**Hand-over after the visit to the school-supplies wholesaler**

They supply science kits to schools under a contract that is rebid every spring. Returned or broken kits count against them, and so against us. They want a kit for a small robot that walks on two bar legs and pulls a cart carrying its battery. Pupils of about ten build it, run it, take it apart and put it back for the next class. Volume is 50,000 kits a year.

What they need:

- Runs on two AA alkaline cells (IEC LR6, 3 V), fitted by the school. It draws no more than 0.5 W with its legs running free.
- Walks at 50 mm/s or more on a classroom table, without steering and without falling over.
- The teacher wants the class to see the circuit being closed.
- Built, it stays within 150 mm long, 115 mm wide and 160 mm high at any point of its walk, to fit their storage trays.
- No more than 120 g without cells.
- Fits their existing construction sets: holes on a 5 mm grid for ISO 7049 ST2.2 tapping screws, and plain 2 mm rods.
- Pupils use a cross-head screwdriver and their hands. No wet glue and no soldering by pupils. Nothing that is pushed together may need more than 80 N.
- It needs a face.

Handling it must survive, indoors and dry:

- a thumb pressing a cell home: 45 N down on the battery;
- being picked up by a foot: 5 N sideways at the sole;
- a shove from behind at the top of the body: 15 N;
- legs held still with the power on.

We have our own moulding, press, turning and wire shops, a toolroom and packing benches. Around us are the usual suppliers of motors, gears, fasteners, springs, rubber, castings, circuit boards, printed card, die-cut tape and plating.

## Design

**What the brief comes down to**

The robot must never balance, one small motor must do all the work, and children's hands load it far more than walking does. Walking puts under 1 N on a foot; a thumb puts 45 N on the battery.

**1. Staying upright: the cart is part of the body**

A hinged cart would leave the body on one foot at mid-step, and it would fall. I fix the upright body rigidly to the deck. One foot and two wheels then always carry it. The feet stand 23 mm either side of the middle and the wheels 43 mm. The price is that the robot rocks about its axle, with the deck sloping between about 8 and 13 degrees down to the rear.

**2. One motor for both legs**

Two motors would draw about 0.9 W and would let the legs drift out of step. One catalogue TT gearmotor with a shaft end on each side draws 3 V x 0.15 A = 0.45 W. Two cranks half a turn apart share the walk. At 48:1 the shaft turns at 4,300 / 48 = 90 rpm free. A 120:1 version would give 36 rpm and about 30 mm/s, too slow.

**3. Crank throw: 7 mm**

Each leg turns on a crank pin and slides on a fixed cross rod 56.5 mm above the shaft, so its foot runs round an oval.

- At 7 mm the robot gains about 51 mm a turn.
- At 5 mm it would gain about 36 mm, or about 50 mm/s, with nothing left for friction.
- At 10 mm the pin's boss, 2.6 mm in radius, would reach 12.6 mm from the shaft and strike the body plate, which stands at 11.95 mm.

The standing foot carries about 0.7 N, so lifting takes 0.7 N x 7 mm = 0.005 N m. The motor gives about 0.02 N m at half speed and 0.04 N m stalled. At 0.005 N m it still turns at about 79 rpm, or 67 mm/s before leg friction.

**4. Guiding the legs without extra links**

A swinging link would add a piece and two joints to each leg. A slot needs only a plain sleeve, and takes up the change in the rod's distance from the pin, 49.5 to 63.5 mm. A 5 mm polyethylene sleeve on the rod runs in the 5.3 mm slot and stops 1.15 mm short of its upper end. The sleeves also bear on the bracket's tabs and so locate the rod endwise. The rod passes 1 mm above the end of the motor's shaft.

**5. A foot used as a handle**

5 N at the sole, 48.5 mm below the pin, tilts the pin with 243 N mm.

- Crank: the pin sits in a ribbed boss 5.8 mm long. Over the 5.5 mm that grips, pressure peaks at 6 x 243 / (2.8 x 5.5²) = 17 MPa, against about 30 MPa for PP.
- Leg: at the first hole below the pin, 5 x 43.5 / 9.5 mm³ = 23 MPa, against about 40 MPa for ABS.

**6. Holding the gearmotor**

The body plate has four seats, with fences 0.15 mm clear of the gearbox's sides. A clamp goes over the front. Its feet stop 0.25 mm short of the plate, so its two screws pull the gearbox down. The seats also leave 0.95 mm between plate and cranks.

**7. Joining body to cart**

A 1.5 mm steel angle, 22 mm wide, ties plate to deck. Under the 15 N shove it sees 15 x 64 / 6.5 mm³ = 148 MPa at its front deck screws; DC01 usually yields at about 200 MPa, but only 140 MPa may be counted on. The plate sees about 29 MPa and the deck about 31 MPa beside its windows, so the three are about equally strong.

**8. The axle under a thumb**

The rod system fixes the axle at 2 mm. I use hard-drawn wire, taken as good for 750 MPa, in a steel hanger 52 mm wide, which leaves 17 mm of overhang to the wheel. With 45 N on the outer cell, over the axle, one wheel takes 45 x 55.5 / 86 = 29.0 N, and the axle 29.0 x 17 / 0.785 = 628 MPa. An axle 10 mm longer would have 22 mm of overhang and see 795 MPa, enough for a slight bend. At 90 mm long it still keeps the wheels 3 mm clear of the deck.

**9. Push fits for small hands**

Collars, sleeves and wheels grip their rods over about 1.8 mm only; the rest of each bore just guides. A sleeve that gripped over its full 9 mm would need about 185 N. The 1.92 mm bore leaves 0.08 mm of interference.

**10. Power in plain sight**

A bought two-cell holder with an open knife switch shows the circuit closing. Its leads climb behind the plate and press into two open notches in the plate's edge, clear of the leg. We solder them to the gearmotor before packing, and the open notches let everything come apart without unsoldering. Two wiggle eyes on foam tape make the face.

Rechargeable AA cells fit the holder just as well as alkaline ones, and a short could then make leads and cells hot enough to burn a child. So the red lead starts at a resettable fuse, which the holder's maker fits on its front wall. I choose one that carries 0.75 A, just over the stalled motor's 0.7 A, and opens at 1.5 A. Its case also covers the plus eyelet beside it, so that a coin laid across the front wall can't bridge the two eyelets. A short across a single cell, or inside the holder, still bypasses the fuse.

**Making it, at 50,000 a year**

- Deck, body plate, clamp, legs: ABS mouldings. Screw bosses sit behind grid holes, so every pointed screw ends inside plastic; the bracket's two are flat-ended and stand out 0.2 mm behind the plate. The deck is gated beside the angle, because its front edge stands only 0.05 mm from the steel; tolerances can close that gap, so the edge must move back.
- Cranks, wheels: PP mouldings; the crank's groove needs two slides.
- Collars, sleeves: HDPE mouldings, parted at the waist and usable either way round.
- Bracket (0.8 mm), hanger (1 mm), angle (1.5 mm): DC01 sheet from progressive dies, nickel plated.
- Crank pins: C45, cold headed, knurled and pressed into the cranks before packing.
- Guide rod and axle: C45 wire, cut and chamfered.
- Eye pads: die-cut foam tape.
- Bought: gearmotor, holder, eyes, 16 tapping screws.

**Putting it together**

1. Screw the bracket to the plate.
2. Lay the clamp on its face; add gearmotor, plate and two screws, then the angle and three screws, all from above.
3. Screw the hanger and the body's angle under the deck, and the holder on top.
4. Hold two collars inside the hanger, thread the axle, slide the collars to the tabs and push on the wheels.
5. Thread the guide rod. Push on the cranks half a turn apart and drive their screws.
6. Add sleeves, legs and pin collars.
7. Press in the leads, stick on the eyes and fit cells.

For service, a leg comes off once its pin collar is pulled.

**Check against the brief**

| Target | Verdict |
|---|---|
| 3 V, 0.5 W free | 0.45 W by the motor's free current; to be tested with the legs on |
| 50 mm/s | Worked out at 67 mm/s before leg friction; friction and grip on polished tables to be tested |
| Doesn't fall | Met on the level: three supports at every step, and the weight 55 g x 5 mm / 150 g = 2 mm off the middle, where they allow at least 7 mm |
| Circuit visible | Met: the switch's brass blade swings in the open |
| 150 x 115 x 160 mm | Met: about 131 x 92 x 137 mm at the extremes of the walk |
| 120 g | Met by estimate: 100 to 105 g; to be weighed |
| Grid, screws, rods | Met on deck and plate; the legs' 2.2 mm holes take rods only. The holder's two ST2.9 screws and the bracket's tab holes, 6 mm apart, are exceptions too. The wholesaler must be asked whether all these may stay |
| Tools, no glue or soldering by pupils | Met: 16 cross-head screws, the rest by hand |
| 80 N pushes | To be tested: estimates are 37 N for a collar, 50 N for a crank, 55 N for a wheel and up to 79 N for a tight one |
| Face | Met: two wiggle eyes |
| 45 N on the battery | Met over the axle, even on the outer cell: 628 MPa against 750 MPa. Pressed behind the axle, the robot tips back unless it is held. Held down at the gearmotor, with the thumb 19 mm behind the axle, one wheel takes 45 x 98.5 / 79.5 / 2 + 45 x 12.5 / 86 = 34.4 N and the axle 745 MPa, which leaves nothing in hand. The axle needs harder wire, good for 900 MPa |
| 5 N at a foot | Met: 23 of 40 MPa in the leg, 17 of 30 MPa in the crank; the loosest collar holds about 12 N |
| 15 N at the top | Not assured in plain DC01: 148 MPa against 140 MPa. The angle needs sheet with 200 MPa guaranteed, which leaves about a quarter in hand |
| Legs held still | Forces are small (0.04 N m / 7 mm = 5.7 N at a pin); motor heating at about 0.7 A to be tested |
| Rebuilt for every class | Not shown: threads in ABS and push fits must be tested over as many rebuilds as the wholesaler names |

The fuse can't stop every short, so the kit is for alkaline cells only. The holder must be marked so, which isn't in the model yet, and a short across one alkaline cell tested for heat. Before release the fuse must be tested, with rechargeable cells too: it has to let the motor start but open on a short in the leads. An open fuse stays hot for as long as the short lasts, so its case must also be tested to stay cool enough for a child to touch. At the loose end of its tolerance a push fit may hold only about 12 N.

design.py (build123d, millimetres) builds the pieces and their assembly, and ends with product, the parts list, where each made piece names the folder of its shop programs. Its other words: bodies: what moves as one, the first standing still; joins: how the copies of a body hold; joints: a tree, each at 0 in the pose drawn; stops: copies that meet at the end of a range; loops: pins that close a linkage; couples: gears, screws, belts and cables; rolls: how it runs on the floor; rocks: how it rocks; cables: drawn only; order: each copy with the way it comes from, and how far; show: about six seconds of the product at work; along: threaded on before the wire is fixed; bends: pressed aside as the other moves; carries: the load of its use; yearly: how many are made in a year; spec: the ratings, loads, sizes and flows of such a product; drives: what moves each axis; tools: tool points with their payload; balances: it walks, flies, swims or balances; tolerances: datums, sizes and fits that matter, by piece. Part 1 of 2:

FILE: design.py
"""Two-legged walking robot kit: one gearmotor works two bar legs by opposed cranks and pulls a cart."""
import functools
import math

from build123d import *


# Places are given on the robot itself: the origin lies on the crank shaft, x points to its left, y to its rear
# and z up along the body. STANCE then sets it down on its feet and wheels.

# The kit's system
GRID = 5
GRID_HOLE = 1.8  # pilot for ISO 7049 ST2.2 screws
SHEET_HOLE = 2.3  # clears a screw, and is a bearing for a rod
SCREW_D, SCREW_PITCH, SCREW_HOLE = 2.2, 0.8, 2.4
BOSS_D, PLATE_BOSS_H, DECK_BOSS_H = 4.4, 3.5, 4.5  # behind a grid hole: its screw bites two diameters and ends inside
ROD_D, ROD_CHAMFER = 2, 0.3
PRESS_BORE, RUNNING_BORE, LEAD_IN = 1.92, 2.2, 0.3  # for a 2 mm rod
PRESS_BAND = [-0.035, 0.03]  # the widest bore still grips the thinnest wire
GRIP_L, RELIEF_BORE = 1.8, 2.05  # a push-on piece grips a plain rod over this length only, so that a hand can seat it
DRAFT, FINE_DRAFT = 1, 0.6
COLLAR_D, COLLAR_L = 5, 3
GUIDE_SLEEVE_L = 9  # runs right through the slot, twice as far as the leg can tilt
SIDE_PLAY = 0.3

# The bought TT gearmotor: its gearbox
CASE_W, CASE_D, CASE_WALL, CASE_CORNER = 18.8, 22.5, 1.2, 4
CASE_BOTTOM, CASE_TOP = -11.2, 25.8
NECK_W, NECK_D, NECK_TOP = 17.4, 22.4, 38
ROOM_TOP, THROAT_W = 18.6, 7.2
MOUNT_D, MOUNT_PITCH, MOUNT_Z = 3, 17.5, 20.6  # TT mounting holes
CASE_SCREW_PITCH, CASE_SCREW_Z, CASE_SCREW_SINK, CASE_SCREW_SEAT, CASE_SCREW_PILOT = 12.4, 23.1, 2, 4, 1.6
CASE_SCREW_D, CASE_SCREW_L = 2, 13
DOWEL_D, DOWEL_HOLE, DOWEL_L, DOWEL_AT = 1.6, 1.8, 2.4, 8.3
PEG_D, PEG_H = 4, 2
EAR_W, EAR_T, EAR_HOLE = 5, 2.5, 2.5  # the mounting ear at the lower end
LUG_W, LUG_L, LUG_H, LUG_Z = 5, 2.2, 1.5, 31.4
SHAFT_D, SHAFT_FLATS, SHAFT_L, FLAT_L, SHAFT_CORE = 5.4, 3.6, 36.8, 8, GRID_HOLE  # TT output shaft
SHAFT_BORE, SHOULDER_X = 5.6, SHAFT_L / 2 - FLAT_L
RING_D, RING_H = 7.6, 0.5  # lengthens the shaft's bearing
ROOM_X = CASE_W / 2 - CASE_WALL

# Its gear train: 24/10 x 36/9 x 25/20 x 36/9 = 48
MODULE, PRESSURE_ANGLE, BACKLASH, ADDENDUM, DEDENDUM = 0.5, 20, 0.1, 1, 1.25
PINION_TEETH, CROWN_TEETH, SMALL_TEETH, LARGE_TEETH, IDLER_TEETH, STEP_TEETH = 10, 24, 9, 36, 20, 25
PINION_SHIFT, SMALL_SHIFT, LARGE_SHIFT = 0.1, 0.25, -0.12  # the teeth still overlap with all bearing play taken up
GEAR_PIN_Z = MODULE * (SMALL_TEETH + LARGE_TEETH) / 2
GEAR_PIN_L, GEAR_PIN_X, PIN_BOSS_X, PIN_SEAT = 19, -10.5, 6.7, 2.05
GEAR_BORE, END_PLAY = 2.15, 0.15
PINION_L = 5
OUTPUT_FACE = (-7.8, -5.7)  # where each wheel's faces lie along x; the gaps outlast the end play
STEP_FACE = (-5.1, -3.6)
IDLER_FACE = (-1.4, 0.6)
CROWN_FACE = (3.2, 4.2)
IDLER_END, CROWN_END = -5.3, -2.2
CROWN_R, CROWN_TOOTH_H = 7.1, 1.05
CROWN_TOOTH = [(5.9, 1.1, 0.45), (7, 1.55, 0.2)]  # radius, width at the root, width at the tip
GEAR_SLEEVE_D, GEAR_HUB_D = 7.4, 3.8

# Its 130-size motor
MOTOR_Z, MOTOR_D, MOTOR_W, CAN_L, CAP_L, CAN_WALL = 26, 20, 15, 20, 5, 0.5
NOSE_D, NOSE_L, TAIL_D, TAIL_L = 6, 1.6, 10, 2
ROTOR_L, MOTOR_SHAFT_L = 38, 9.5  # the FA-130 shaft, and what of it stands out in front
CAN_TAB_W, CAN_TAB_L = 2, 1.5
CORE_D, CORE_Z, CORE_L, COMMUTATOR_D = 12.8, 4, 10, 3.6
BRUSH_Z, BRUSH_W, BRUSH_T, TERMINAL_Y = 21.5, 1.8, 0.25, 7.6
CAP_TOP = MOTOR_Z + CAN_L + CAP_L
STRAP_W, STRAP_T, STRAP_RING, STRAP_BEND, STRAP_WINDOW, STRAP_BAR = 10, 0.8, 14, 3, 4.6, 2
BUCKLE_W, BUCKLE_L = 12, 9

# Body
PLATE_W, PLATE_H, PLATE_T, PLATE_BOTTOM = 35, 60, 2.5, -1
PLATE_MIDDLE = PLATE_BOTTOM + PLATE_H / 2
SEAT_H, SEAT_X = 0.7, 7.5  # four seats carry the gearbox, and keep the cranks off the plate
CRADLE_H, CRADLE_T, CRADLE_PLAY, CRADLE_LEAD_IN = 2.8, 1.5, 0.15, 0.5  # their fences locate gearbox and clamp
PLATE_FRONT = CASE_D / 2 + SEAT_H
PLATE_BACK = PLATE_FRONT + PLATE_T
CLAMP_L, CLAMP_T, CLAMP_Z, CLAMP_SCREW_Z, CLAMP_SCREW_X = 14, 2, 14.5, PLATE_MIDDLE - 3 * GRID, 3 * GRID
CLAMP_RIB, CLAMP_RIB_H, CLAMP_SLOT_TOP = 1.6, 0.8, 15
CLAMP_SINK_D, CLAMP_SINK, CLAMP_SMALL_HOLE = 3.4, 1, 1.5
CLAMP_DRAW = 0.25  # its feet stand this far off the plate, so that its screws draw the gearbox onto the seats
CLAMP_INSIDE, CLAMP_DEEP = CASE_W + 0.8, CASE_D + SEAT_H - CLAMP_DRAW
CLAMP_BOSS_TOP = 7.5  # its screws come from behind, where the eyes don't cover them
BRACKET_W, BRACKET_H, BRACKET_REACH, BRACKET_T, BRACKET_BEND, SHEET_CORNER = 34, 10, 15, 0.8, 0.5, 1
BRACKET_HOLES_X = (-12.5, -7.5, -2.5, 2.5, 7.5, 12.5)
TAB_HOLES = (6.5, 12.5)
BRACKET_SCREW_L = 3.5  # flat ended; it bites only the plate's thickness, which bears 150 N against 3 N at stall
K_FACTOR = 0.38
GUIDE_L, GUIDE_Y, GUIDE_Z = 70, PLATE_FRONT - TAB_HOLES[1], PLATE_BOTTOM + PLATE_H - GRID / 2  # 1 clear of the motor's shaft
EYE_D, EYE_H, EYE_X, EYE_Z, CARD_T, PUPIL_D, PUPIL_DROP = 20, 4, 10.1, 14, 0.5, 11, 3
PAD_W, PAD_H, PAD_T, PAD_Z, PAD_CORNER = 13, 20, 1, 14.5, 0.5
FACE_Y = -CASE_D / 2 - CLAMP_T

# Cranks and legs
CRANK_R, PULLEY_D, PULLEY_W, PULLEY_FACE = 7, 22, 4.5, 19.8
PULLEY_GROOVE, PULLEY_LIP, PULLEY_RIM, PULLEY_WEB = 0.8, 0.9, 1.9, 1.5
HUB_D, HUB_BORE, PIN_BOSS_D, PIN_BOSS_L, PIN_RIB_T = 7.6, 5.3, 5.2, 5.8, 1.5
JOURNAL_D, JOURNAL_SEAT, JOURNAL_BORE, KNURL_D = 2.8, 2.75, 3, 2.95  # the crank pin, in the crank and in the leg
PIN_HEAD_D, PIN_HEAD_H = 4.2, 0.8
PIN_TAIL_L = 9.3
FLAT_HEAD_D, FLAT_HEAD_RIM, FLAT_HEAD_SINK = 3.8, 0.2, 0.1  # ISO 7050 ST2.2, under the face that the leg sweeps
FLAT_HEAD_H = FLAT_HEAD_RIM + (FLAT_HEAD_D - SCREW_D) / 2
CRANK_SCREW_L = 9.5  # driven with the crank on, whose socket backs the shaft's thin flats
LEG_T, LEG_RIB, LEG_FIN_W, LEG_FIN_T = 5.6, 4, 7.4, 2.2
LEG_FOOT, LEG_TOP, SOLE_R = -48.5, 76.5, 1.2  # from the crank pin
KNOB_D, KNOB_HOLE, KNOB_IN, END_HOLE_IN = 8.4, 4.2, 12, 3.5
LEG_HOLES = [y for y in range(-30, 15, GRID) if y]
LEG_HUB_D = 5.6  # round the crank pin, behind its collar
SLOT_W, SLOT_FROM = 5.3, 17.5
SLOT_TO = LEG_TOP - KNOB_IN + SLOT_W / 2  # runs on into the upper eye with no web between, so that the sleeve stays 1 short of its end
RAIL_W, RAIL_FROM, RAIL_FIN_W, RAIL_FIN_TO = 7.6, 15.5, 10.6, 60.5
RUNG_COUNT, RUNG_PITCH, RUNG_FROM, RUNG_T, RUNG_D, RUNG_ROUND = 11, 3.8, 19.5, 1.2, 11, 0.45
LEG_X = PULLEY_FACE + SIDE_PLAY + LEG_T / 2
JOURNAL_L = PIN_BOSS_L + LEG_T + 2 * SIDE_PLAY  # from the pin's head to the shoulder that stops its collar
PIN_COLLAR_X = PULLEY_FACE - PIN_BOSS_L + JOURNAL_L + COLLAR_L / 2
GUIDE_SLEEVE_X = (BRACKET_W + GUIDE_SLEEVE_L) / 2

DECK_W, DECK_L, DECK_T, DECK_FRONT, DECK_TOP = 75, 90, 2, 19.5, PLATE_BOTTOM + 0.5
WINDOW_W, WINDOW_L, WINDOW_X, WINDOW_Y = 5, 10, 30, 25
DECK_UNDER = DECK_TOP - DECK_T
ANGLE_W, ANGLE_T, ANGLE_BEND, ANGLE_LEG = 22, 1.5, 1, 23.5
ANGLE_BACK, UNDER_BOSSES = PLATE_BACK + PLATE_BOSS_H, DECK_UNDER - DECK_BOSS_H
ANGLE_PLATE_SCREWS = [(-7.5, PLATE_BOTTOM + 12.5), (7.5, PLATE_BOTTOM + 12.5), (0, PLATE_BOTTOM + 5)]  # x and z
ANGLE_DECK_SCREWS = [(-7.5, DECK_FRONT + 5), (7.5, DECK_FRONT + 5), (0, DECK_FRONT + 17.5)]  # x and y
HANGER_W, HANGER_H, HANGER_REACH, HANGER_T, HANGER_BEND, HANGER_DROP = 52, 15, 11, 1, 0.6, 8
HANGER_HOLES = [(-17.5, -5), (17.5, 5), (-17.5, 5), (17.5, -5)]  # about the axle; the first two take screws
AXLE_L, AXLE_Y, AXLE_Z = 90, DECK_FRONT + 60, UNDER_BOSSES - HANGER_DROP
AXLE_COLLAR_X = HANGER_W / 2 - HANGER_T - SIDE_PLAY - COLLAR_L / 2  # inside the hanger, slid up to its tabs by hand
WHEEL_D, WHEEL_W, WHEEL_RIM, WHEEL_X = 45, 5, 4, 45.5  # 3 clear of the deck
SPOKES, SPOKE_W, SPOKE_T, WHEEL_HUB_D, WHEEL_HUB_IN, WHEEL_HUB_OUT = 6, 2, 3, 6, 7, 0.7

# The bought holder for two IEC R6 (AA) cells, with its knife switch; the kit comes without cells
HOLDER_W, HOLDER_L, HOLDER_H, HOLDER_WALL, HOLDER_END, HOLDER_SIDE_H = 32, 58, 14, 1.2, 1.5, 7.5
HOLDER_X, HOLDER_Y = GRID, DECK_FRONT + 52.5  # one hole left of the deck's middle
HOLDER_HOLE, HOLDER_PITCH, FLOOR_SLOT_PITCH = 3.7, 37, 15  # the holder's catalogue mounting, and the slots in its floor
HOLDER_PILOT, HOLDER_BOSS_D, HOLDER_BOSS_H = 2.3, 5.8, 7
HOLDER_SCREW_D, HOLDER_SCREW_PITCH, HOLDER_SCREW_L = 2.9, 1.1, 9.5  # ISO 7050 ST2.9
HOLDER_HEAD_D, HOLDER_HEAD_RIM = 5.5, 0.4  # countersunk: it centres the holder, and clears a 14.5 cell by 0.7
FLOOR_RING_D, FLOOR_RING_H = 6.8, 0.4
HOLDER_SCREWS = [(HOLDER_X, HOLDER_Y + end * HOLDER_PITCH / 2) for end in (-1, 1)]
CELL_X, CELL_Z, CELL_ROOM = 7.5, 8.4, 14.6
CLIP_Y, CLIP_L, CLIP_TOP = 13, 15, 12.5
CONTACT_T, EYELET_D, EYELET_FLANGE, EYELET_T = 0.5, 3, 4.8, 0.3
SPRING_WIRE, SPRING_TURNS, SPRING_L, SPRING_D, SPRING_TIP_D = 0.6, 4, 9, 7, 4.6  # free; a cell presses it to a third
BLADE_L, BLADE_W, BLADE_SHUT, BLADE_RIB_AT = 28, 6, 28, 18
JOGGLE_FROM, JOGGLE_TO, JOGGLE_H = 5, 6.5, 0.6
BLADE_STOP_D, BLADE_STOP_AT = 1.8, 8
PIP_D, PIP_AT, PIP_PRESS = 2.8, (5.2, -1), 0.3  # the shut blade is sprung this far by the jaw's pip, and presses it with 4 N
LUG_TAIL_W, LUG_KEY_D, LUG_KEY_AT = 2, 1, 5.5  # two pegs keep each solder lug from turning
BARRIER_T, BARRIER_H = 1.2, 1.5  # a rib on the front wall parts plus from minus
LEAD_D, LEAD_X, LEAD_Z = 1.3, 3, 2.6
FUSE_W, FUSE_H, FUSE_T, FUSE_AT, FUSE_PIN_D = 11, 12.4, 3, (-3.2, 4), 0.8  # its middle is given from the red lead's hole
CLINCH_ROOM_D, CLINCH_ROOM_H = 7, 0.5  # in the fuse's case, for the plus eyelet's clinched end
RED_NOTCH, BLACK_NOTCH = [(3 * GRID, PLATE_MIDDLE + n * GRID) for n in (3, 2)]  # x and z; they hold the leads off the leg
NOTCH_THROAT = 1.1  # a lead is pressed in from the body plate's edge
WALL_Y = HOLDER_L / 2 - HOLDER_END

CRANK_DIP, SPOKE_ANGLE, BLADE_OPEN = 11, 50, 52

LOW = (Align.CENTER, Align.CENTER, Align.MIN)
HIGH = (Align.CENTER, Align.CENTER, Align.MAX)


def sin(degrees):
    return math.sin(math.radians(degrees))


def cos(degrees):
    return math.cos(math.radians(degrees))


def tan(degrees):
    return math.tan(math.radians(degrees))


def grid_holes(width, length):
    """A plate's hole centres about its middle: the 5 mm grid, and a second grid between its holes."""
    columns, rows = round(width / GRID), round(length / GRID)
    return [((i - (columns - 1 - k) / 2) * GRID, (j - (rows - 1 - k) / 2) * GRID)
            for k in (0, 1) for i in range(columns - k) for j in range(rows - k)]


def perforated(face, holes):
    """The face with a grid hole at each of these places."""
    return Face(face.outer_wire(), face.inner_wires() + [Wire.make_circle(GRID_HOLE / 2, Plane((x, y, 0))) for x, y in holes])


def slab(outline, thickness, edge):
    """An outline grown to both sides of the mould's parting, with draft and rounded outer edges."""
    with BuildPart() as solid:
        extrude(outline, thickness / 2, taper=DRAFT)
        fillet(solid.faces().sort_by(Axis.Z)[-1].edges(), edge)
        mirror(about=Plane.XY)
    return solid.part


def rounded(width, y0, y1, radius, x=0):
    """A rectangle with round corners, from y0 to y1."""
    with BuildSketch() as outline:
        with Locations((x, (y0 + y1) / 2)):
            RectangleRounded(width, y1 - y0, radius)
    return outline.sketch


def flatted(diameter, across):
    """A circle with two flats, which face along x."""
    with BuildSketch() as outline:
        Circle(diameter / 2)
        Rectangle(across, diameter + 1, mode=Mode.INTERSECT)
    return outline.sketch


def is_corner(vertex, outline):
    """Whether the outline has a kink there."""
    first, second = [edge.tangent_at(Vector(vertex)) for edge in outline.edges() if edge.distance_to(vertex) < 1e-4]
    return abs(first.dot(second)) < 0.99


def widening(length):
    """How much a drafted pin or shaft gains in diameter over this length."""
    return 2 * length * tan(FINE_DRAFT)


def level(outline, z):
    return Plane.XY.offset(z) * outline


# ---------------------------------------------------------------- plates, brackets and rods

def boss(diameter, height, hole):
    """A screw boss that hangs under z = 0"""
    with BuildPart() as tube:
        Cone(diameter / 2 - height * tan(DRAFT), diameter / 2, height, align=HIGH)
        Cone((hole + widening(height)) / 2, hole / 2, height, align=HIGH, mode=Mode.SUBTRACT)
        chamfer(tube.edges().group_by(Axis.Z)[0].sort_by(SortBy.RADIUS)[0], LEAD_IN)
    return tube.part


def make_deck():
    middle = DECK_FRONT + DECK_L / 2
    windows = [(i * WINDOW_X, j * WINDOW_Y) for i in (-1, 1) for j in (-1, 1)]
    holder = [(x, y - middle) for x, y in HOLDER_SCREWS]
    seats = [(x, y - middle) for x, y in ANGLE_DECK_SCREWS] + [(x, AXLE_Y + y - middle) for x, y in HANGER_HOLES]
    holes = [(x, y) for x, y in grid_holes(DECK_W, DECK_L)
             if all(abs(x - u) > WINDOW_W / 2 or abs(y - v) > WINDOW_L / 2 for u, v in windows)
             and all(math.dist((x, y), place) > GRID for place in holder)]
    with BuildSketch() as outline:
        RectangleRounded(DECK_W, DECK_L, 1.5)
        with Locations(*windows):
            RectangleRounded(WINDOW_W, WINDOW_L, 0.4, mode=Mode.SUBTRACT)
        with Locations(*holder):
            Circle(HOLDER_PILOT / 2, mode=Mode.SUBTRACT)
    seat, holder_boss = boss(BOSS_D, DECK_BOSS_H, GRID_HOLE), boss(HOLDER_BOSS_D, HOLDER_BOSS_H, HOLDER_PILOT)
    with BuildPart() as deck:
        extrude(perforated(outline.face(), holes), DECK_T)
        with Locations(*seats):
            add(seat)
        with Locations(*holder):
            add(holder_boss)
    return deck.part


def patch(x0, x1, y0, y1):
    """A rectangle between these limits."""
    with BuildSketch() as outline:
        with Locations((x0, y0)):
            Rectangle(x1 - x0, y1 - y0, align=Align.MIN)
    return outline.sketch


CRADLE_SPANS = [(PLATE_BOTTOM + 2, CLAMP_Z - CLAMP_L / 2 - CRADLE_PLAY), (CLAMP_Z + CLAMP_L / 2 + CRADLE_PLAY, CASE_TOP + CRADLE_T)]


def cradle():
    """Seats and fences for the TT gearbox's sides and shoulders; the clamp goes between their ends"""
    inside = CASE_W / 2 + CRADLE_PLAY
    with BuildPart() as blocks:
        with BuildSketch():
            for low, high in CRADLE_SPANS:
                add(patch(inside, inside + CRADLE_T, low, high))
            add(patch(SEAT_X - 0.5, inside, CASE_TOP, CASE_TOP + CRADLE_T))
        extrude(amount=CRADLE_H, taper=DRAFT)
        chamfer(blocks.edges().group_by(Axis.Z)[-1], CRADLE_LEAD_IN)
        with BuildSketch():
            for low, high in CRADLE_SPANS:
                add(patch(SEAT_X, inside + CRADLE_T / 2, low + 0.5, high - 0.5))
        extrude(amount=SEAT_H + SEAT_X * tan(DRAFT))
        mirror(about=Plane.YZ)
    return blocks.part


def make_body_plate():
    """Its back is z = 0."""
    notches = [(x, z - PLATE_MIDDLE) for x, z in (RED_NOTCH, BLACK_NOTCH)]
    holes = [(x, y) for x, y in grid_holes(PLATE_W + GRID, PLATE_H) if abs(x) < PLATE_W / 2 and (x, y) not in notches
             and not (SEAT_X <= abs(x) <= 2 * GRID and any(low - GRID_HOLE < y + PLATE_MIDDLE < high + GRID_HOLE for low, high in CRADLE_SPANS))]
    with BuildSketch() as outline:
        RectangleRounded(PLATE_W, PLATE_H, 1)
        with Locations(*notches):
            Circle(GRID_HOLE / 2, mode=Mode.SUBTRACT)
            Rectangle(GRID, NOTCH_THROAT, align=(Align.MIN, Align.CENTER), mode=Mode.SUBTRACT)
        fillet([v for v in outline.vertices().group_by(Axis.X)[-1] if any(abs(v.Y - y) < NOTCH_THROAT for _, y in notches)], 0.6)
    seat, blocks = boss(BOSS_D, PLATE_BOSS_H, GRID_HOLE), cradle()
    with BuildPart() as plate:
        extrude(perforated(outline.face(), holes), PLATE_T)
        with Locations(*[(x, z - PLATE_MIDDLE) for x, z in ANGLE_PLATE_SCREWS]):
            add(seat)
        with Locations((0, -PLATE_MIDDLE, PLATE_T)):
            add(blocks)
        with Locations((0, CLAMP_SCREW_Z - PLATE_MIDDLE)), GridLocations(2 * CLAMP_SCREW_X, 0, 2, 1):
            Cylinder(SCREW_HOLE / 2, PLATE_T, align=LOW, mode=Mode.SUBTRACT)
    return plate.part


def bend_allowance(radius, thickness):
    return math.pi / 2 * (radius + K_FACTOR * thickness)


def bent_u(width, height, reach, thickness, bend):
    """A strip with both ends bent up; its web lies on z = 0."""
    with BuildPart() as strip:
        with BuildSketch(Plane.XZ) as section:
            Rectangle(width, reach, align=(Align.CENTER, Align.MIN))
            fillet(section.vertices().group_by(Axis.Y)[0], bend + thickness)
            with Locations((0, thickness + reach)):
                RectangleRounded(width - 2 * thickness, 2 * reach, bend, mode=Mode.SUBTRACT)
        extrude(amount=height / 2, both=True)
        fillet(strip.edges().filter_by(Axis.X).group_by(Axis.Z)[-1], SHEET_CORNER)
    return strip.part


def make_bracket():
    """Perforated U that carries the guide rod."""
    outer = BRACKET_BEND + BRACKET_T
    half_bend = bend_allowance(BRACKET_BEND, BRACKET_T) / 2
    rows = (-GRID / 2, GRID / 2)
    with BuildPart() as bracket:
        add(bent_u(BRACKET_W, BRACKET_H, BRACKET_REACH, BRACKET_T, BRACKET_BEND))
        with Locations(*[(x, y) for x in BRACKET_HOLES_X for y in rows]):
            Cylinder(SHEET_HOLE / 2, BRACKET_T, align=LOW, mode=Mode.SUBTRACT)
        with Locations(*[(0, y, z) for z in TAB_HOLES for y in rows]):
            Cylinder(SHEET_HOLE / 2, BRACKET_W, rotation=(0, 90, 0), mode=Mode.SUBTRACT)
        # A pair of holes lies across each bend
        for side in (-1, 1):
            start = side * (BRACKET_W / 2 - outer)
            with Locations(*[(start + side * half_bend, y) for y in rows]):
                Cylinder(SHEET_HOLE / 2, outer, align=LOW, mode=Mode.SUBTRACT)
            with Locations(*[(start, y, outer - half_bend) for y in rows]):
                Cylinder(SHEET_HOLE / 2, outer, rotation=(0, side * 90, 0), align=LOW, mode=Mode.SUBTRACT)
    return bracket.part


def make_axle_hanger():
    with BuildPart() as hanger:
        add(bent_u(HANGER_W, HANGER_H, HANGER_REACH, HANGER_T, HANGER_BEND))
        with Locations(*HANGER_HOLES):
            Cylinder(SHEET_HOLE / 2, HANGER_T, align=LOW, mode=Mode.SUBTRACT)
        with Locations((0, 0, HANGER_DROP)):
            Cylinder(SHEET_HOLE / 2, HANGER_W, rotation=(0, 90, 0), mode=Mode.SUBTRACT)
    return hanger.part


ANGLE_DECK_HOLES = [(x, y - ANGLE_BACK) for x, y in ANGLE_DECK_SCREWS]
ANGLE_PLATE_HOLES = [(x, z - UNDER_BOSSES + ANGLE_T) for x, z in ANGLE_PLATE_SCREWS]


def make_body_angle():
    """Joins the body plate's back to the deck's underside"""
    outer = ANGLE_BEND + ANGLE_T
    with BuildPart() as angle:
        with BuildSketch(Plane.YZ) as section:
            Rectangle(ANGLE_LEG, ANGLE_LEG, align=Align.MIN)
            fillet(section.vertices().sort_by_distance((0, 0, 0))[0], outer)
            with Locations((ANGLE_T + ANGLE_LEG, ANGLE_T + ANGLE_LEG)):
                RectangleRounded(2 * ANGLE_LEG, 2 * ANGLE_LEG, ANGLE_BEND, mode=Mode.SUBTRACT)
        extrude(amount=ANGLE_W / 2, both=True)
        fillet(angle.edges().filter_by(Axis.Y).group_by(Axis.Z)[-1]
               + angle.edges().filter_by(Axis.Z).group_by(Axis.Y)[-1], SHEET_CORNER)
        with Locations(*ANGLE_DECK_HOLES):
            Cylinder(SHEET_HOLE / 2, ANGLE_T, align=LOW, mode=Mode.SUBTRACT)
        with Locations(*[(x, 0, z) for x, z in ANGLE_PLATE_HOLES]):
            Cylinder(SHEET_HOLE / 2, 2 * ANGLE_T, rotation=(90, 0, 0), mode=Mode.SUBTRACT)
    return angle.part


def rod(length):
    with BuildPart() as wire:
        Cylinder(ROD_D / 2, length, align=LOW)
        chamfer(wire.edges().filter_by(GeomType.CIRCLE), ROD_CHAMFER)
    return wire.part


def make_guide_rod():
    return rod(GUIDE_L)


def make_axle():
    return rod(AXLE_L)


def pin_profile(head_d, head_h):
    """Half of the crank pin's section, from its head's end to its tip; the head bears on z = 0."""
    head, journal, tail, tip = head_d / 2, JOURNAL_D / 2, ROD_D / 2, JOURNAL_L + PIN_TAIL_L
    return [(0, -head_h), (head - 0.2, -head_h), (head, 0.2 - head_h), (head, 0), (journal, 0), (journal, JOURNAL_L),
            (tail + 0.2, JOURNAL_L), (tail, JOURNAL_L + 0.2), (tail, tip - ROD_CHAMFER), (tail - ROD_CHAMFER, tip), (0, tip)]


def make_crank_pin():
    """The factory presses it through the crank from behind, up to its head; its knurl is drawn plain."""
    with BuildPart() as pin:
        with BuildSketch(Plane.XZ):
            Polygon(*pin_profile(PIN_HEAD_D, PIN_HEAD_H), align=None)
        revolve(axis=Axis.Z)
    return pin.part


def rod_socket(relief, grip):
    """A bore for a rod, from its mouth at z = 0: a lead-in, a length that only guides, and one that grips"""
    loose, tight = RELIEF_BORE / 2, PRESS_BORE / 2
    with BuildPart() as bore:
        with BuildSketch(Plane.XZ):
            Polygon((0, 0), (tight + LEAD_IN, 0), (loose + widening(relief) / 2, LEAD_IN), (loose, relief - 0.1), (tight, relief),
                    (tight, relief + grip), (0, relief + grip), align=None)
        revolve(axis=Axis.Z)
    return bore.part


def push_on(length):
    """A soft bush that is pushed on a plain rod, either way round."""
    with BuildSketch() as outline:
        Circle(COLLAR_D / 2)
    half_bore = rod_socket((length - GRIP_L) / 2, GRIP_L)
    with BuildPart() as bush:
        add(slab(outline.sketch, length, 0.4))
        with Locations(Plane.XY.offset(-length / 2), Plane.YX.offset(-length / 2)):
            add(half_bore, mode=Mode.SUBTRACT)
    return bush.part


def make_collar():
    return push_on(COLLAR_L)


def make_guide_sleeve():
    return push_on(GUIDE_SLEEVE_L)


# ---------------------------------------------------------------- legs, cranks, wheels and clamp

def make_leg():
    """A bar of cross section along y, with the crank pin's hole at the origin and a ribbed slot above it."""
    knobs = (LEG_FOOT + KNOB_IN, LEG_TOP - KNOB_IN)
    with BuildPart() as rung:
        Cylinder(RUNG_D / 2, RUNG_T, rotation=(90, 0, 0))
        fillet(rung.edges().filter_by(GeomType.CIRCLE), RUNG_ROUND)
        Box(2 * RUNG_D, RUNG_D, LEG_T - 0.2, mode=Mode.INTERSECT)
    with BuildSketch() as hub:
        Circle(LEG_HUB_D / 2)
    with BuildPart() as leg:
        add(slab(rounded(LEG_RIB, LEG_FOOT + 0.2, LEG_TOP - 0.2, 1), LEG_T, 0.5))
        add(slab(rounded(LEG_FIN_W, LEG_FOOT, LEG_TOP, SOLE_R), LEG_FIN_T, 0.5))
        add(slab(rounded(RAIL_W, RAIL_FROM, knobs[1], 2), LEG_T, 0.4))
        add(slab(rounded(RAIL_FIN_W, RAIL_FROM + 1, RAIL_FIN_TO, 2.5), LEG_FIN_T, 0.5))
        for y in knobs:
            with BuildSketch(mode=Mode.PRIVATE) as knob:
                with Locations((0, y)):
                    Circle(KNOB_D / 2)
            add(slab(knob.sketch, LEG_T, 0.8))
        add(slab(hub.sketch, LEG_T, 0.4))
        with Locations((0, RUNG_FROM + (RUNG_COUNT - 1) * RUNG_PITCH / 2)), GridLocations(0, RUNG_PITCH, 1, RUNG_COUNT):
            add(rung.part)
        with BuildPart(mode=Mode.SUBTRACT):  # the pin's hole and the slot, with a lead-in on either face
            with BuildSketch() as bearings:
                Circle(JOURNAL_BORE / 2)
                with Locations((0, (SLOT_FROM + SLOT_TO) / 2)):
                    SlotOverall(SLOT_TO - SLOT_FROM, SLOT_W, rotation=90)
            extrude(amount=LEG_T / 2)
            extrude(level(bearings.sketch, LEG_T / 2 - LEAD_IN), 2 * LEAD_IN, taper=-45)
            mirror(about=Plane.XY)
        with BuildSketch():
            with Locations((0, knobs[0])):
                Circle(KNOB_HOLE / 2)
            with Locations(*[(0, y) for y in (LEG_FOOT + END_HOLE_IN, *LEG_HOLES, LEG_TOP - END_HOLE_IN)]):
                Circle(RUNNING_BORE / 2)
        extrude(amount=LEG_T / 2, both=True, mode=Mode.SUBTRACT)
    return leg.part


HUB_FLOOR, SOCKET_L = PULLEY_FACE - SHAFT_L / 2, FLAT_L - 0.2  # the screw draws the floor onto the shaft's end
HUB_L = HUB_FLOOR + SOCKET_L


def make_crank():
    """A grooved pulley that serves as a crank. Its outer face is z = 0; the hub points to -z."""
    rim, inner = PULLEY_D / 2, PULLEY_D / 2 - PULLEY_RIM
    lip, web_top = PULLEY_LIP, -(PULLEY_W - PULLEY_WEB) / 2
    with BuildPart() as crank:
        with BuildSketch(Plane.XZ) as section:
            with BuildLine():
                Polyline((0, 0), (HUB_D / 2 - 0.2, 0), (HUB_D / 2, web_top), (inner - 0.3, web_top), (inner, 0), (rim, 0), (rim, -lip))
                ThreePointArc((rim, -lip), (rim - PULLEY_GROOVE, -PULLEY_W / 2), (rim, lip - PULLEY_W))
                Polyline((rim, lip - PULLEY_W), (rim, -PULLEY_W), (inner, -PULLEY_W), (inner - 0.3, web_top - PULLEY_WEB),
                         (HUB_D / 2, web_top - PULLEY_WEB), (HUB_D / 2 - 0.2, -HUB_L), (0, -HUB_L), (0, 0))
            make_face()
            fillet([v for v in section.vertices() if abs(v.X - rim) < 0.01 and abs(abs(v.Y + PULLEY_W / 2) - PULLEY_W / 2) < 0.01], 0.4)
        revolve(axis=Axis.Z)
        with Locations((0, 0, -PULLEY_W / 2)), PolarLocations(CRANK_R, 4):
            Cone(PIN_BOSS_D / 2, PIN_BOSS_D / 2 - 0.05, PULLEY_W / 2, align=LOW)
            Cone(PIN_BOSS_D / 2 - 0.1, PIN_BOSS_D / 2, PIN_BOSS_L - PULLEY_W / 2, align=HIGH)
        # Ribs tie the bosses to the hub against a side load on the foot
        for end in (-LEAD_IN, -PIN_BOSS_L):
            with BuildSketch(Plane.XY.offset(-PULLEY_W / 2)):
                with PolarLocations(0, 2, angular_range=180):
                    Rectangle(2 * CRANK_R, PIN_RIB_T)
            extrude(amount=end + PULLEY_W / 2, taper=DRAFT)
        with Locations((0, 0, -PIN_BOSS_L)), PolarLocations(CRANK_R, 4):
            Cylinder(JOURNAL_SEAT / 2, PIN_BOSS_L, align=LOW, mode=Mode.SUBTRACT)
            Cone(JOURNAL_SEAT / 2 + LEAD_IN, JOURNAL_SEAT / 2, LEAD_IN, align=LOW, mode=Mode.SUBTRACT)
        # Socket for the TT output shaft, 5.4 with flats 3.6 apart; it has its size at the floor and opens to the mouth
        mouth = flatted(HUB_BORE + widening(SOCKET_L), SHAFT_FLATS + widening(SOCKET_L))
        extrude(level(mouth, -HUB_L), SOCKET_L, taper=FINE_DRAFT, mode=Mode.SUBTRACT)
        extrude(level(flatted(HUB_BORE + 2 * LEAD_IN, SHAFT_FLATS + 2 * LEAD_IN), -HUB_L), LEAD_IN, taper=45, mode=Mode.SUBTRACT)
        Cylinder(FLAT_HEAD_D / 2 + 0.1, FLAT_HEAD_SINK + FLAT_HEAD_RIM - 0.1, align=HIGH, mode=Mode.SUBTRACT)
        with Locations((0, 0, 0.1 - FLAT_HEAD_SINK - FLAT_HEAD_RIM)):
            CounterSinkHole(SCREW_HOLE / 2, FLAT_HEAD_D / 2 + 0.1, HUB_FLOOR, 90)
    return crank.part


def make_wheel():
    """The rim's outer face is z = 0."""
    rim, inner = WHEEL_D / 2, WHEEL_D / 2 - WHEEL_RIM
    lean, middle, hub = WHEEL_W / 2 * tan(DRAFT), -WHEEL_W / 2, WHEEL_HUB_D / 2
    with BuildPart() as wheel:
        with BuildSketch(Plane.XZ) as section:
            Polygon((inner + lean, 0), (inner, middle), (inner + lean, -WHEEL_W), (rim - lean, -WHEEL_W), (rim, middle), (rim - lean, 0), align=None)
            fillet([v for v in section.vertices() if abs(v.Y - middle) > 1], 0.4)
            with Locations((rim - WHEEL_RIM / 2, -WHEEL_W)):
                Trapezoid(1.4, WHEEL_W - 1.6, 90 - 2 * DRAFT, align=(Align.CENTER, Align.MIN), mode=Mode.SUBTRACT)  # cores the rim
            Polygon((0, WHEEL_HUB_OUT), (0, -WHEEL_HUB_IN), (hub - 0.4, -WHEEL_HUB_IN), (hub, middle), (hub - 0.2, WHEEL_HUB_OUT), align=None)
        revolve(axis=Axis.Z)
        spoke = slab(rounded(SPOKE_W, hub / 2, inner + 1, 0.4), SPOKE_T, 0.3)
        with Locations((0, 0, middle)):
            with PolarLocations(0, SPOKES, start_angle=-90):
                add(spoke)
        gripped = GRIP_L + ROD_CHAMFER
        bore = rod_socket(WHEEL_HUB_IN - WHEEL_X + AXLE_L / 2 - gripped, gripped)  # the axle stops on its floor
        with Locations((0, 0, -WHEEL_HUB_IN)):
            add(bore, mode=Mode.SUBTRACT)
    return wheel.part


def clamp_body():
    """The clamp's bridge and feet as a solid block. The feet stand on z = 0."""
    with BuildPart() as body:
        with BuildSketch():
            Rectangle(CLAMP_INSIDE + 2 * CLAMP_T, CLAMP_L)
        extrude(amount=CLAMP_DEEP + CLAMP_T, taper=FINE_DRAFT)
        with BuildSketch():
            with GridLocations(0, CLAMP_L - CLAMP_RIB, 1, 2):
                Rectangle(CLAMP_INSIDE + 2 * (CLAMP_T + CLAMP_RIB_H), CLAMP_RIB)
        extrude(amount=CLAMP_DEEP + CLAMP_T, taper=FINE_DRAFT)
        with BuildSketch():
            Rectangle(PLATE_W, CLAMP_L)
        extrude(amount=CLAMP_T, taper=FINE_DRAFT)
    return body.part


def make_motor_clamp():
    slot_y, slot_r = CLAMP_Z - GEAR_PIN_Z, PEG_D / 2 + 0.1
    with BuildPart() as clamp:
        add(clamp_body())
        with BuildSketch():
            Rectangle(CLAMP_INSIDE, 2 * CLAMP_L)
        extrude(amount=CLAMP_DEEP, taper=FINE_DRAFT, mode=Mode.SUBTRACT)
        fillet(clamp.edges().filter_by(Axis.Y).filter_by_position(Axis.Z, CLAMP_DEEP, CLAMP_DEEP), 0.4)
        chamfer([e for e in clamp.edges().filter_by(Axis.Y).group_by(Axis.Z)[0] if abs(e.center().X) < PLATE_W / 3], LEAD_IN)
        # The gearbox's peg goes into one of these slots
        with BuildSketch(Plane.YZ):
            with GridLocations(2 * slot_y, 0, 2, 1):
                Trapezoid(2 * (slot_r + (CLAMP_SLOT_TOP - slot_r) * tan(FINE_DRAFT)), CLAMP_SLOT_TOP - slot_r, 90 - FINE_DRAFT, align=(Align.CENTER, Align.MIN))
                with Locations((0, CLAMP_SLOT_TOP - slot_r)):
                    Circle(slot_r)
                Trapezoid(2 * (slot_r + 2 * LEAD_IN), 2 * LEAD_IN, 45, align=(Align.CENTER, Align.MIN))
        extrude(amount=CLAMP_INSIDE / 2 + CLAMP_T + 0.1, both=True, mode=Mode.SUBTRACT)
        with Locations(*[(side * CLAMP_SCREW_X, CLAMP_SCREW_Z - CLAMP_Z) for side in (-1, 1)]):
            Cone(BOSS_D / 2, BOSS_D / 2 - 0.1, CLAMP_BOSS_TOP, align=LOW)
            Cylinder(GRID_HOLE / 2, CLAMP_BOSS_TOP, align=LOW, mode=Mode.SUBTRACT)
            Cone(GRID_HOLE / 2 + LEAD_IN, GRID_HOLE / 2, LEAD_IN, align=LOW, mode=Mode.SUBTRACT)
        with Locations((0, 0, CLAMP_DEEP + CLAMP_T)):
            with GridLocations(GRID, GRID, 4, 2):
                CounterBoreHole(GRID_HOLE / 2, CLAMP_SINK_D / 2, CLAMP_SINK, CLAMP_T)
            with GridLocations(GRID, GRID, 3, 3):
                Hole(CLAMP_SMALL_HOLE / 2, CLAMP_T)
    return clamp.part


def make_foam_pad():
    with BuildPart() as pad:
        with BuildSketch():
            RectangleRounded(PAD_W, PAD_H, PAD_CORNER)
        extrude(amount=PAD_T)
    return pad.part


# ---------------------------------------------------------------- bought: the TT gearmotor's gearbox

def case_skin():
    """The outside of a gearbox half. The halves meet at z = 0; y runs up along the motor."""
    with BuildPart() as skin:
        with BuildSketch() as outline:
            with Locations((0, CASE_BOTTOM)):
                Rectangle(CASE_D, CASE_TOP - CASE_BOTTOM, align=(Align.CENTER, Align.MIN))
            fillet(outline.vertices().group_by(Axis.Y)[0], CASE_CORNER)
        extrude(amount=CASE_W / 2, taper=DRAFT)
        fillet(skin.faces().sort_by(Axis.Z)[-1].edges(), 0.5)
        with BuildPart() as neck:
            with Locations((0, NECK_TOP)):
                Cylinder(NECK_D / 2, NECK_TOP - ROOM_TOP, rotation=(90, 0, 0), align=LOW)
            extrude(rounded(2 * NECK_D, 0, NECK_TOP, 1), NECK_W / 2, taper=FINE_DRAFT, mode=Mode.INTERSECT)
    return skin.part


def case_room():
    """What a gearbox half leaves free for the gears and the motor"""
    with BuildPart() as room:
        with BuildSketch() as outline:
            add(rounded(CASE_D - 2 * CASE_WALL, CASE_BOTTOM + CASE_WALL, ROOM_TOP, 2))
            add(rounded(THROAT_W, 0, CASE_TOP - CASE_WALL, 1))
            with GridLocations(2 * DOWEL_AT, 0, 2, 1), Locations((0, -DOWEL_AT)):
                Circle(DOWEL_D / 2 + 1.1, mode=Mode.SUBTRACT)
            for side in (-1, 1):
                with Locations((side * MOUNT_PITCH / 2, MOUNT_Z)):
                    Circle(MOUNT_D / 2 + 1, mode=Mode.SUBTRACT)
            fillet([v for v in outline.vertices() if is_corner(v, outline)], 0.6)
        extrude(amount=ROOM_X, taper=FINE_DRAFT)
        fillet(room.faces().sort_by(Axis.Z)[-1].edges(), 0.3)
        with BuildPart():
            with Locations((0, NECK_TOP + 1)):
                Cylinder(MOTOR_D / 2 + 0.1, NECK_TOP - ROOM_TOP, rotation=(90, 0, 0), align=LOW)
            extrude(rounded(2 * NECK_D, MOTOR_Z - 0.1, 2 * NECK_TOP, 1), MOTOR_W / 2 + 0.1, taper=FINE_DRAFT, mode=Mode.INTERSECT)
        with Locations((0, MOTOR_Z)):
            Cylinder(NOSE_D / 2 + 0.1, 2 * NOSE_L, rotation=(90, 0, 0), align=LOW)
        split(bisect_by=Plane.XY, keep=Keep.TOP)
    return room.part


@functools.cache
def case_half():
    with BuildPart() as half:
        add(case_skin())
        add(case_room(), mode=Mode.SUBTRACT)
        with Locations((0, 0, CASE_W / 2)):
            Cone(RING_D / 2 + 0.2, RING_D / 2, RING_H, align=LOW)
        # The strap slides down the lug's ramp and catches under it
        with BuildSketch(Plane.YZ):
            with Locations((LUG_Z, NECK_W / 2)):
                Polygon((0, 0), (LUG_L + LUG_H, 0), (LUG_L - 0.8, LUG_H), (0, LUG_H), align=None)
        extrude(amount=LUG_W / 2, both=True)
        Hole(SHAFT_BORE / 2)
        with Locations((0, MOUNT_Z)), GridLocations(MOUNT_PITCH, 0, 2, 1):
            Cone(MOUNT_D / 2, (MOUNT_D + widening(CASE_W / 2)) / 2, CASE_W / 2, align=LOW, mode=Mode.SUBTRACT)
    return half.part


def make_gearbox_right():
    with BuildPart() as half:
        add(case_half())
        with Locations((0, GEAR_PIN_Z, CASE_W / 2)):
            Cone(PEG_D / 2, PEG_D / 2 - 0.1, PEG_H, align=LOW)
        with Locations((0, GEAR_PIN_Z)):
            Cylinder(PIN_SEAT / 2, -GEAR_PIN_X, align=LOW, mode=Mode.SUBTRACT)
        with Locations((0, CASE_SCREW_Z, CASE_W / 2)), GridLocations(CASE_SCREW_PITCH, 0, 2, 1):
            Cone(RUNNING_BORE / 2, (RUNNING_BORE + widening(CASE_W / 2)) / 2, CASE_W / 2, align=HIGH, mode=Mode.SUBTRACT)
            Cone(CASE_SCREW_SEAT / 2, CASE_SCREW_SEAT / 2 + 0.05, CASE_SCREW_SINK, align=HIGH, mode=Mode.SUBTRACT)
        with Locations((0, -DOWEL_AT)), GridLocations(2 * DOWEL_AT, 0, 2, 1):
            Cone(DOWEL_HOLE / 2, (DOWEL_HOLE + widening(CASE_W / 2)) / 2, CASE_W / 2, align=LOW, mode=Mode.SUBTRACT)
    return half.part


def make_gearbox_left():
    with BuildPart() as half:
        add(case_half())
        with Locations((0, GEAR_PIN_Z, PIN_BOSS_X)):
            Cone(GEAR_HUB_D / 2, GEAR_HUB_D / 2 + 0.1, ROOM_X - PIN_BOSS_X, align=LOW)
            Cylinder(PIN_SEAT / 2, GEAR_PIN_X + GEAR_PIN_L - PIN_BOSS_X + 0.1, align=LOW, mode=Mode.SUBTRACT)
        with Locations((0, CASE_SCREW_Z)), GridLocations(CASE_SCREW_PITCH, 0, 2, 1):
            Cone(CASE_SCREW_PILOT / 2, (CASE_SCREW_PILOT - widening(ROOM_X)) / 2, ROOM_X, align=LOW, mode=Mode.SUBTRACT)
        with BuildSketch():
            with Locations((0, CASE_BOTTOM - EAR_W / 2 + 0.5)):
                RectangleRounded(EAR_W, EAR_W + 1, 0.6)
        extrude(amount=EAR_T, taper=DRAFT)
        with Locations((0, CASE_BOTTOM - EAR_W / 2)):
            Cylinder(EAR_HOLE / 2, EAR_T, align=LOW, mode=Mode.SUBTRACT)
        with Locations((0, -DOWEL_AT)), GridLocations(2 * DOWEL_AT, 0, 2, 1):
            Cylinder(DOWEL_D / 2, DOWEL_L, align=HIGH)
            with Locations((0, 0, CASE_W / 2)):
                Cone((DOWEL_HOLE - widening(ROOM_X)) / 2, DOWEL_HOLE / 2, ROOM_X, align=HIGH, mode=Mode.SUBTRACT)  # cores the corner
        chamfer(half.edges().group_by(Axis.Z)[0], LEAD_IN)
    return half.part


def make_gear_pin():
    return rod(GEAR_PIN_L)


def toothed(teeth, shift=0):
    """An involute wheel's outline, with a tooth on +x."""
    pitch = MODULE * teeth / 2
    base, tip, root = pitch * cos(PRESSURE_ANGLE), pitch + MODULE * (ADDENDUM + shift), pitch - MODULE * (DEDENDUM - shift)
    thickness = MODULE * (math.pi / 2 + 2 * shift * tan(PRESSURE_ANGLE)) - BACKLASH / 2

    def involute(radius):
        roll = math.acos(min(1, base / radius))
        return math.tan(roll) - roll

    def flank(radius, side):
        angle = side * (thickness / (2 * pitch) + involute(pitch) - involute(radius))
        return radius * math.cos(angle), radius * math.sin(angle)

    start = max(base, root)
    with BuildSketch() as tooth:
        with BuildLine():
            for side in (-1, 1):
                ThreePointArc(flank(start, side), flank((start + tip) / 2, side), flank(tip, side))
            ThreePointArc(flank(tip, -1), (tip, 0), flank(tip, 1))
            Polyline(flank(start, -1), flank(root - 0.2, -1), flank(root - 0.2, 1), flank(start, 1))
        make_face()
    with BuildSketch() as outline:
        Circle(root)
        with PolarLocations(0, teeth):
            add(tooth.sketch)
    return outline.sketch


def make_motor_pinion():
    with BuildPart() as pinion:
        extrude(toothed(PINION_TEETH, PINION_SHIFT), PINION_L)
        Hole(PRESS_BORE / 2)
        with Locations((0, 0, PINION_L)):
            Cone(PRESS_BORE / 2, PRESS_BORE / 2 + LEAD_IN, LEAD_IN, align=HIGH, mode=Mode.SUBTRACT)
    return pinion.part


def make_crown_gear():
    front, back = CROWN_FACE
    with BuildPart() as gear:
        with Locations((0, 0, front)):
            Cylinder(CROWN_R, back - front, align=LOW)
        with Locations((0, 0, back)):
            Cone(GEAR_HUB_D / 2 + 0.2, GEAR_HUB_D / 2, PIN_BOSS_X - END_PLAY - back, align=LOW)
        extrude(level(toothed(SMALL_TEETH, SMALL_SHIFT), CROWN_END), front - CROWN_END)
        with BuildPart(mode=Mode.PRIVATE) as tooth:
            for radius, root, tip in CROWN_TOOTH:
                with BuildSketch(Plane.YZ.offset(radius)):
                    Polygon((-tip / 2, front - CROWN_TOOTH_H), (tip / 2, front - CROWN_TOOTH_H), (root / 2, front), (-root / 2, front), align=None)
            loft()
        with PolarLocations(0, CROWN_TEETH):
            add(tooth.part)
        Hole(GEAR_BORE / 2)
    return gear.part


def make_idler_gear():  # runs free on the output shaft
    front, back = IDLER_FACE
    with BuildPart() as gear:
        extrude(level(toothed(IDLER_TEETH), IDLER_END), front - IDLER_END)
        extrude(level(toothed(LARGE_TEETH, LARGE_SHIFT), front), back - front)
        with Locations((0, 0, back)):
            Cone(GEAR_SLEEVE_D / 2 + 0.1, GEAR_SLEEVE_D / 2, ROOM_X - END_PLAY - back, align=LOW)
        Hole(SHAFT_BORE / 2)
    return gear.part


def make_step_gear():
    front, back = STEP_FACE
    with BuildPart() as gear:
        extrude(level(toothed(SMALL_TEETH, SMALL_SHIFT), END_PLAY - ROOM_X), front + ROOM_X - END_PLAY)
        extrude(level(toothed(STEP_TEETH), front), back - front)
        with Locations((0, 0, back)):
            Cone(GEAR_HUB_D / 2, GEAR_HUB_D / 2 - 0.05, CROWN_END - END_PLAY - back, align=LOW)
        Hole(GEAR_BORE / 2)
    return gear.part


def shaft_core():
    """The pin that cores the output shaft from its right end to the middle"""
    with BuildPart() as core:
        Cone(SHAFT_CORE / 2, (SHAFT_CORE - widening(SHAFT_L / 2)) / 2, SHAFT_L / 2, align=HIGH)
    return core.part


def make_output_gear():  # one piece with the TT double shaft
    front, back = OUTPUT_FACE
    with BuildPart() as gear:
        extrude(level(flatted(SHAFT_D, SHAFT_FLATS), SHOULDER_X), FLAT_L)
        chamfer(gear.edges().group_by(Axis.Z)[-1], LEAD_IN)
        mirror(about=Plane.XY)
        Cylinder(SHAFT_D / 2, 2 * SHOULDER_X)
        extrude(level(toothed(LARGE_TEETH, LARGE_SHIFT), front), back - front)
        with Locations((0, 0, END_PLAY - ROOM_X)):
            Cylinder(GEAR_SLEEVE_D / 2, IDLER_END + ROOM_X - 2 * END_PLAY, align=LOW)
        add(shaft_core(), mode=Mode.SUBTRACT)
        mirror(shaft_core(), about=Plane.XY, mode=Mode.SUBTRACT)
    return gear.part


STRAP_DROP = CAP_TOP - LUG_Z + STRAP_BAR
STRAP_INSIDE = NECK_W + 0.1 + 2 * STRAP_DROP * tan(FINE_DRAFT)


def strap_room(width):
    """The room under the strap's bow; the motor's cap lies at z = 0."""
    with BuildPart() as room:
        with BuildSketch(Plane.XZ) as section:
            with Locations((0, -STRAP_DROP)):
                Trapezoid(STRAP_INSIDE, STRAP_DROP, 90 - FINE_DRAFT, align=(Align.CENTER, Align.MIN))
            fillet(section.vertices().group_by(Axis.Y)[-1], STRAP_BEND)
        extrude(amount=width / 2, both=True)
    return room.part


def make_motor_strap():
    with BuildPart() as strap:
        with BuildSketch(Plane.XZ) as section:
            with Locations((0, -STRAP_DROP)):
                Trapezoid(STRAP_INSIDE + 2 * STRAP_T, STRAP_DROP + STRAP_T, 90 - FINE_DRAFT, align=(Align.CENTER, Align.MIN))
            fillet(section.vertices().group_by(Axis.Y)[-1], STRAP_BEND + STRAP_T)
        extrude(amount=BUCKLE_W / 2, both=True)
        # Each end widens to a buckle round its lug
        with BuildSketch(Plane.YZ.offset(-STRAP_INSIDE)):
            add(rounded(BUCKLE_W - 0.1, -STRAP_DROP, BUCKLE_L - STRAP_DROP, 1))
            add(patch(-STRAP_W / 2, STRAP_W / 2, STRAP_BAR - STRAP_DROP, 2 * STRAP_T))
        extrude(amount=2 * STRAP_INSIDE, mode=Mode.INTERSECT)
        Cylinder(STRAP_RING / 2, STRAP_T, align=LOW)
        add(strap_room(BUCKLE_W), mode=Mode.SUBTRACT)
        Hole(TAIL_D / 2 + 0.1)
        with Locations((0, 0, LUG_Z - CAP_TOP)):
            Box(2 * STRAP_INSIDE, LUG_W + 0.4, STRAP_WINDOW, align=LOW, mode=Mode.SUBTRACT)
    return strap.part

# ---------------------------------------------------------------- bought: the gearmotor's motor (front face at z = 0, shaft down)

def make_motor_can():
    with BuildPart() as can:
        extrude(flatted(MOTOR_D, MOTOR_W), CAN_L)
        fillet(can.edges().filter_by(Axis.Z).filter_by(lambda e: abs(e.center().X) > 1), 1.5)
        fillet(can.faces().sort_by(Axis.Z)[0].edges(), 0.8)
        Cylinder(NOSE_D / 2, NOSE_L, align=HIGH)  # holds the front bush
        extrude(level(flatted(MOTOR_D - 2 * CAN_WALL, MOTOR_W - 2 * CAN_WALL), CAN_WALL), CAN_L, mode=Mode.SUBTRACT)
        Hole(ROD_D / 2 + 0.03)
        with Locations((0, 0, CAN_L)):
            Box(3, 2 * MOTOR_D, 1.2, align=HIGH, mode=Mode.SUBTRACT)
        # A tab in each notch is clinched over the cap
        with BuildSketch(Plane.YZ):
            with Locations((MOTOR_D / 2 - 0.1, CAN_L)):
                Polygon((0, -1.3), (0, CAN_WALL), (-CAN_TAB_L, CAN_WALL), (-CAN_TAB_L, 0), (0.15 - CAN_WALL, 0), (0.15 - CAN_WALL, -1.3), align=None)
            mirror(about=Plane.YZ)
        extrude(amount=CAN_TAB_W / 2, both=True)
    return can.part


def make_motor_magnet():
    with BuildPart() as magnet:
        with BuildSketch(Plane.XY.offset(CORE_Z - 1)):
            Circle(MOTOR_D / 2 - CAN_WALL)
            Circle(CORE_D / 2 + 0.4, mode=Mode.SUBTRACT)
            Rectangle(CORE_D - 1, MOTOR_D, align=(Align.CENTER, Align.MIN), mode=Mode.INTERSECT)
        extrude(amount=CORE_L + 2)
    return magnet.part


def brush_outline():
    """A brush and its solder tab, seen along the shaft."""
    with BuildSketch() as outline:
        with Locations((-1.5, COMMUTATOR_D / 2)):
            Rectangle(MOTOR_W / 2 + 1.5, BRUSH_T, align=Align.MIN)
        with Locations((MOTOR_W / 2, COMMUTATOR_D / 2)):
            Rectangle(BRUSH_T, TERMINAL_Y + 1.2 - COMMUTATOR_D / 2, align=Align.MIN)
    return outline.sketch


def make_motor_brush():
    with BuildPart() as brush:
        extrude(brush_outline(), BRUSH_W / 2, both=True)
        with Locations((MOTOR_W / 2, TERMINAL_Y)):
            Cylinder(0.45, 2, rotation=(0, 90, 0), mode=Mode.SUBTRACT)
    return brush.part


def make_motor_cap():
    top = CAN_L + CAP_L
    with BuildPart() as cap:
        extrude(level(flatted(MOTOR_D, MOTOR_W), CAN_L), CAP_L)
        fillet(cap.edges().filter_by(Axis.Z).filter_by(lambda e: abs(e.center().X) > 1), 2)
        fillet(cap.faces().sort_by(Axis.Z)[-1].edges(), 1.8)
        extrude(level(flatted(MOTOR_D - 2 * CAN_WALL, MOTOR_W - 2 * CAN_WALL), CAN_L), -2)
        with Locations((0, 0, top)):
            Cylinder(TAIL_D / 2, TAIL_L, align=LOW)  # holds the rear bush
        fillet(cap.faces().sort_by(Axis.Z)[-1].edges(), 0.5)
        with Locations((0, 0, top + TAIL_L)):
            Cylinder(3, 0.5, align=HIGH, mode=Mode.SUBTRACT)
        extrude(level(flatted(MOTOR_D - 6, MOTOR_W - 3), top - 1.5), -2 * CAP_L, mode=Mode.SUBTRACT)
        Hole(ROD_D / 2 + 0.03)
        with Locations((0, 0, CAN_L)), GridLocations(0, MOTOR_D, 1, 2):
            Box(3, 4, CAP_L, align=LOW, mode=Mode.SUBTRACT)  # the can's tabs are clinched here
        with Locations((0, 0, BRUSH_Z)), GridLocations(0, COMMUTATOR_D + BRUSH_T, 1, 2):
            Box(MOTOR_W, BRUSH_T, BRUSH_W, align=(Align.MIN, Align.CENTER, Align.CENTER), mode=Mode.SUBTRACT)
    return cap.part


def make_motor_rotor():  # shaft, three-pole core and commutator
    with BuildPart() as rotor:
        with BuildSketch(Plane.XY.offset(CORE_Z)):
            Circle(CORE_D / 2)
            Circle(CORE_D / 2 - 1, mode=Mode.SUBTRACT)
            with PolarLocations(CORE_D / 2, 3, start_angle=60):
                Rectangle(4, 1.8, mode=Mode.SUBTRACT)
            with PolarLocations(CORE_D / 4, 3):
                Rectangle(CORE_D / 2 - 1, 1.6)
            Circle(2)
        extrude(amount=CORE_L)
        with Locations((0, 0, -MOTOR_SHAFT_L)):
            add(rod(ROTOR_L))
        with Locations((0, 0, CAN_WALL + END_PLAY)):
            Cylinder(COMMUTATOR_D / 2, CAN_L + CAP_L - 1.5 - CAN_WALL - 2 * END_PLAY, align=LOW)
    return rotor.part


def make_motor_coil():
    with BuildPart() as coil:
        with BuildSketch(Plane.YZ.offset(2)):
            with Locations((0, CORE_Z + CORE_L / 2)):
                RectangleRounded(5, CORE_L + 3.6, 1.8)
                Rectangle(1.6, CORE_L, mode=Mode.SUBTRACT)
        extrude(amount=2.7)
    return coil.part


# ---------------------------------------------------------------- bought: the cell holder

SOLDER_ANGLE = math.degrees(math.atan2(LEAD_Z - CELL_Z, CELL_X - LEAD_X))
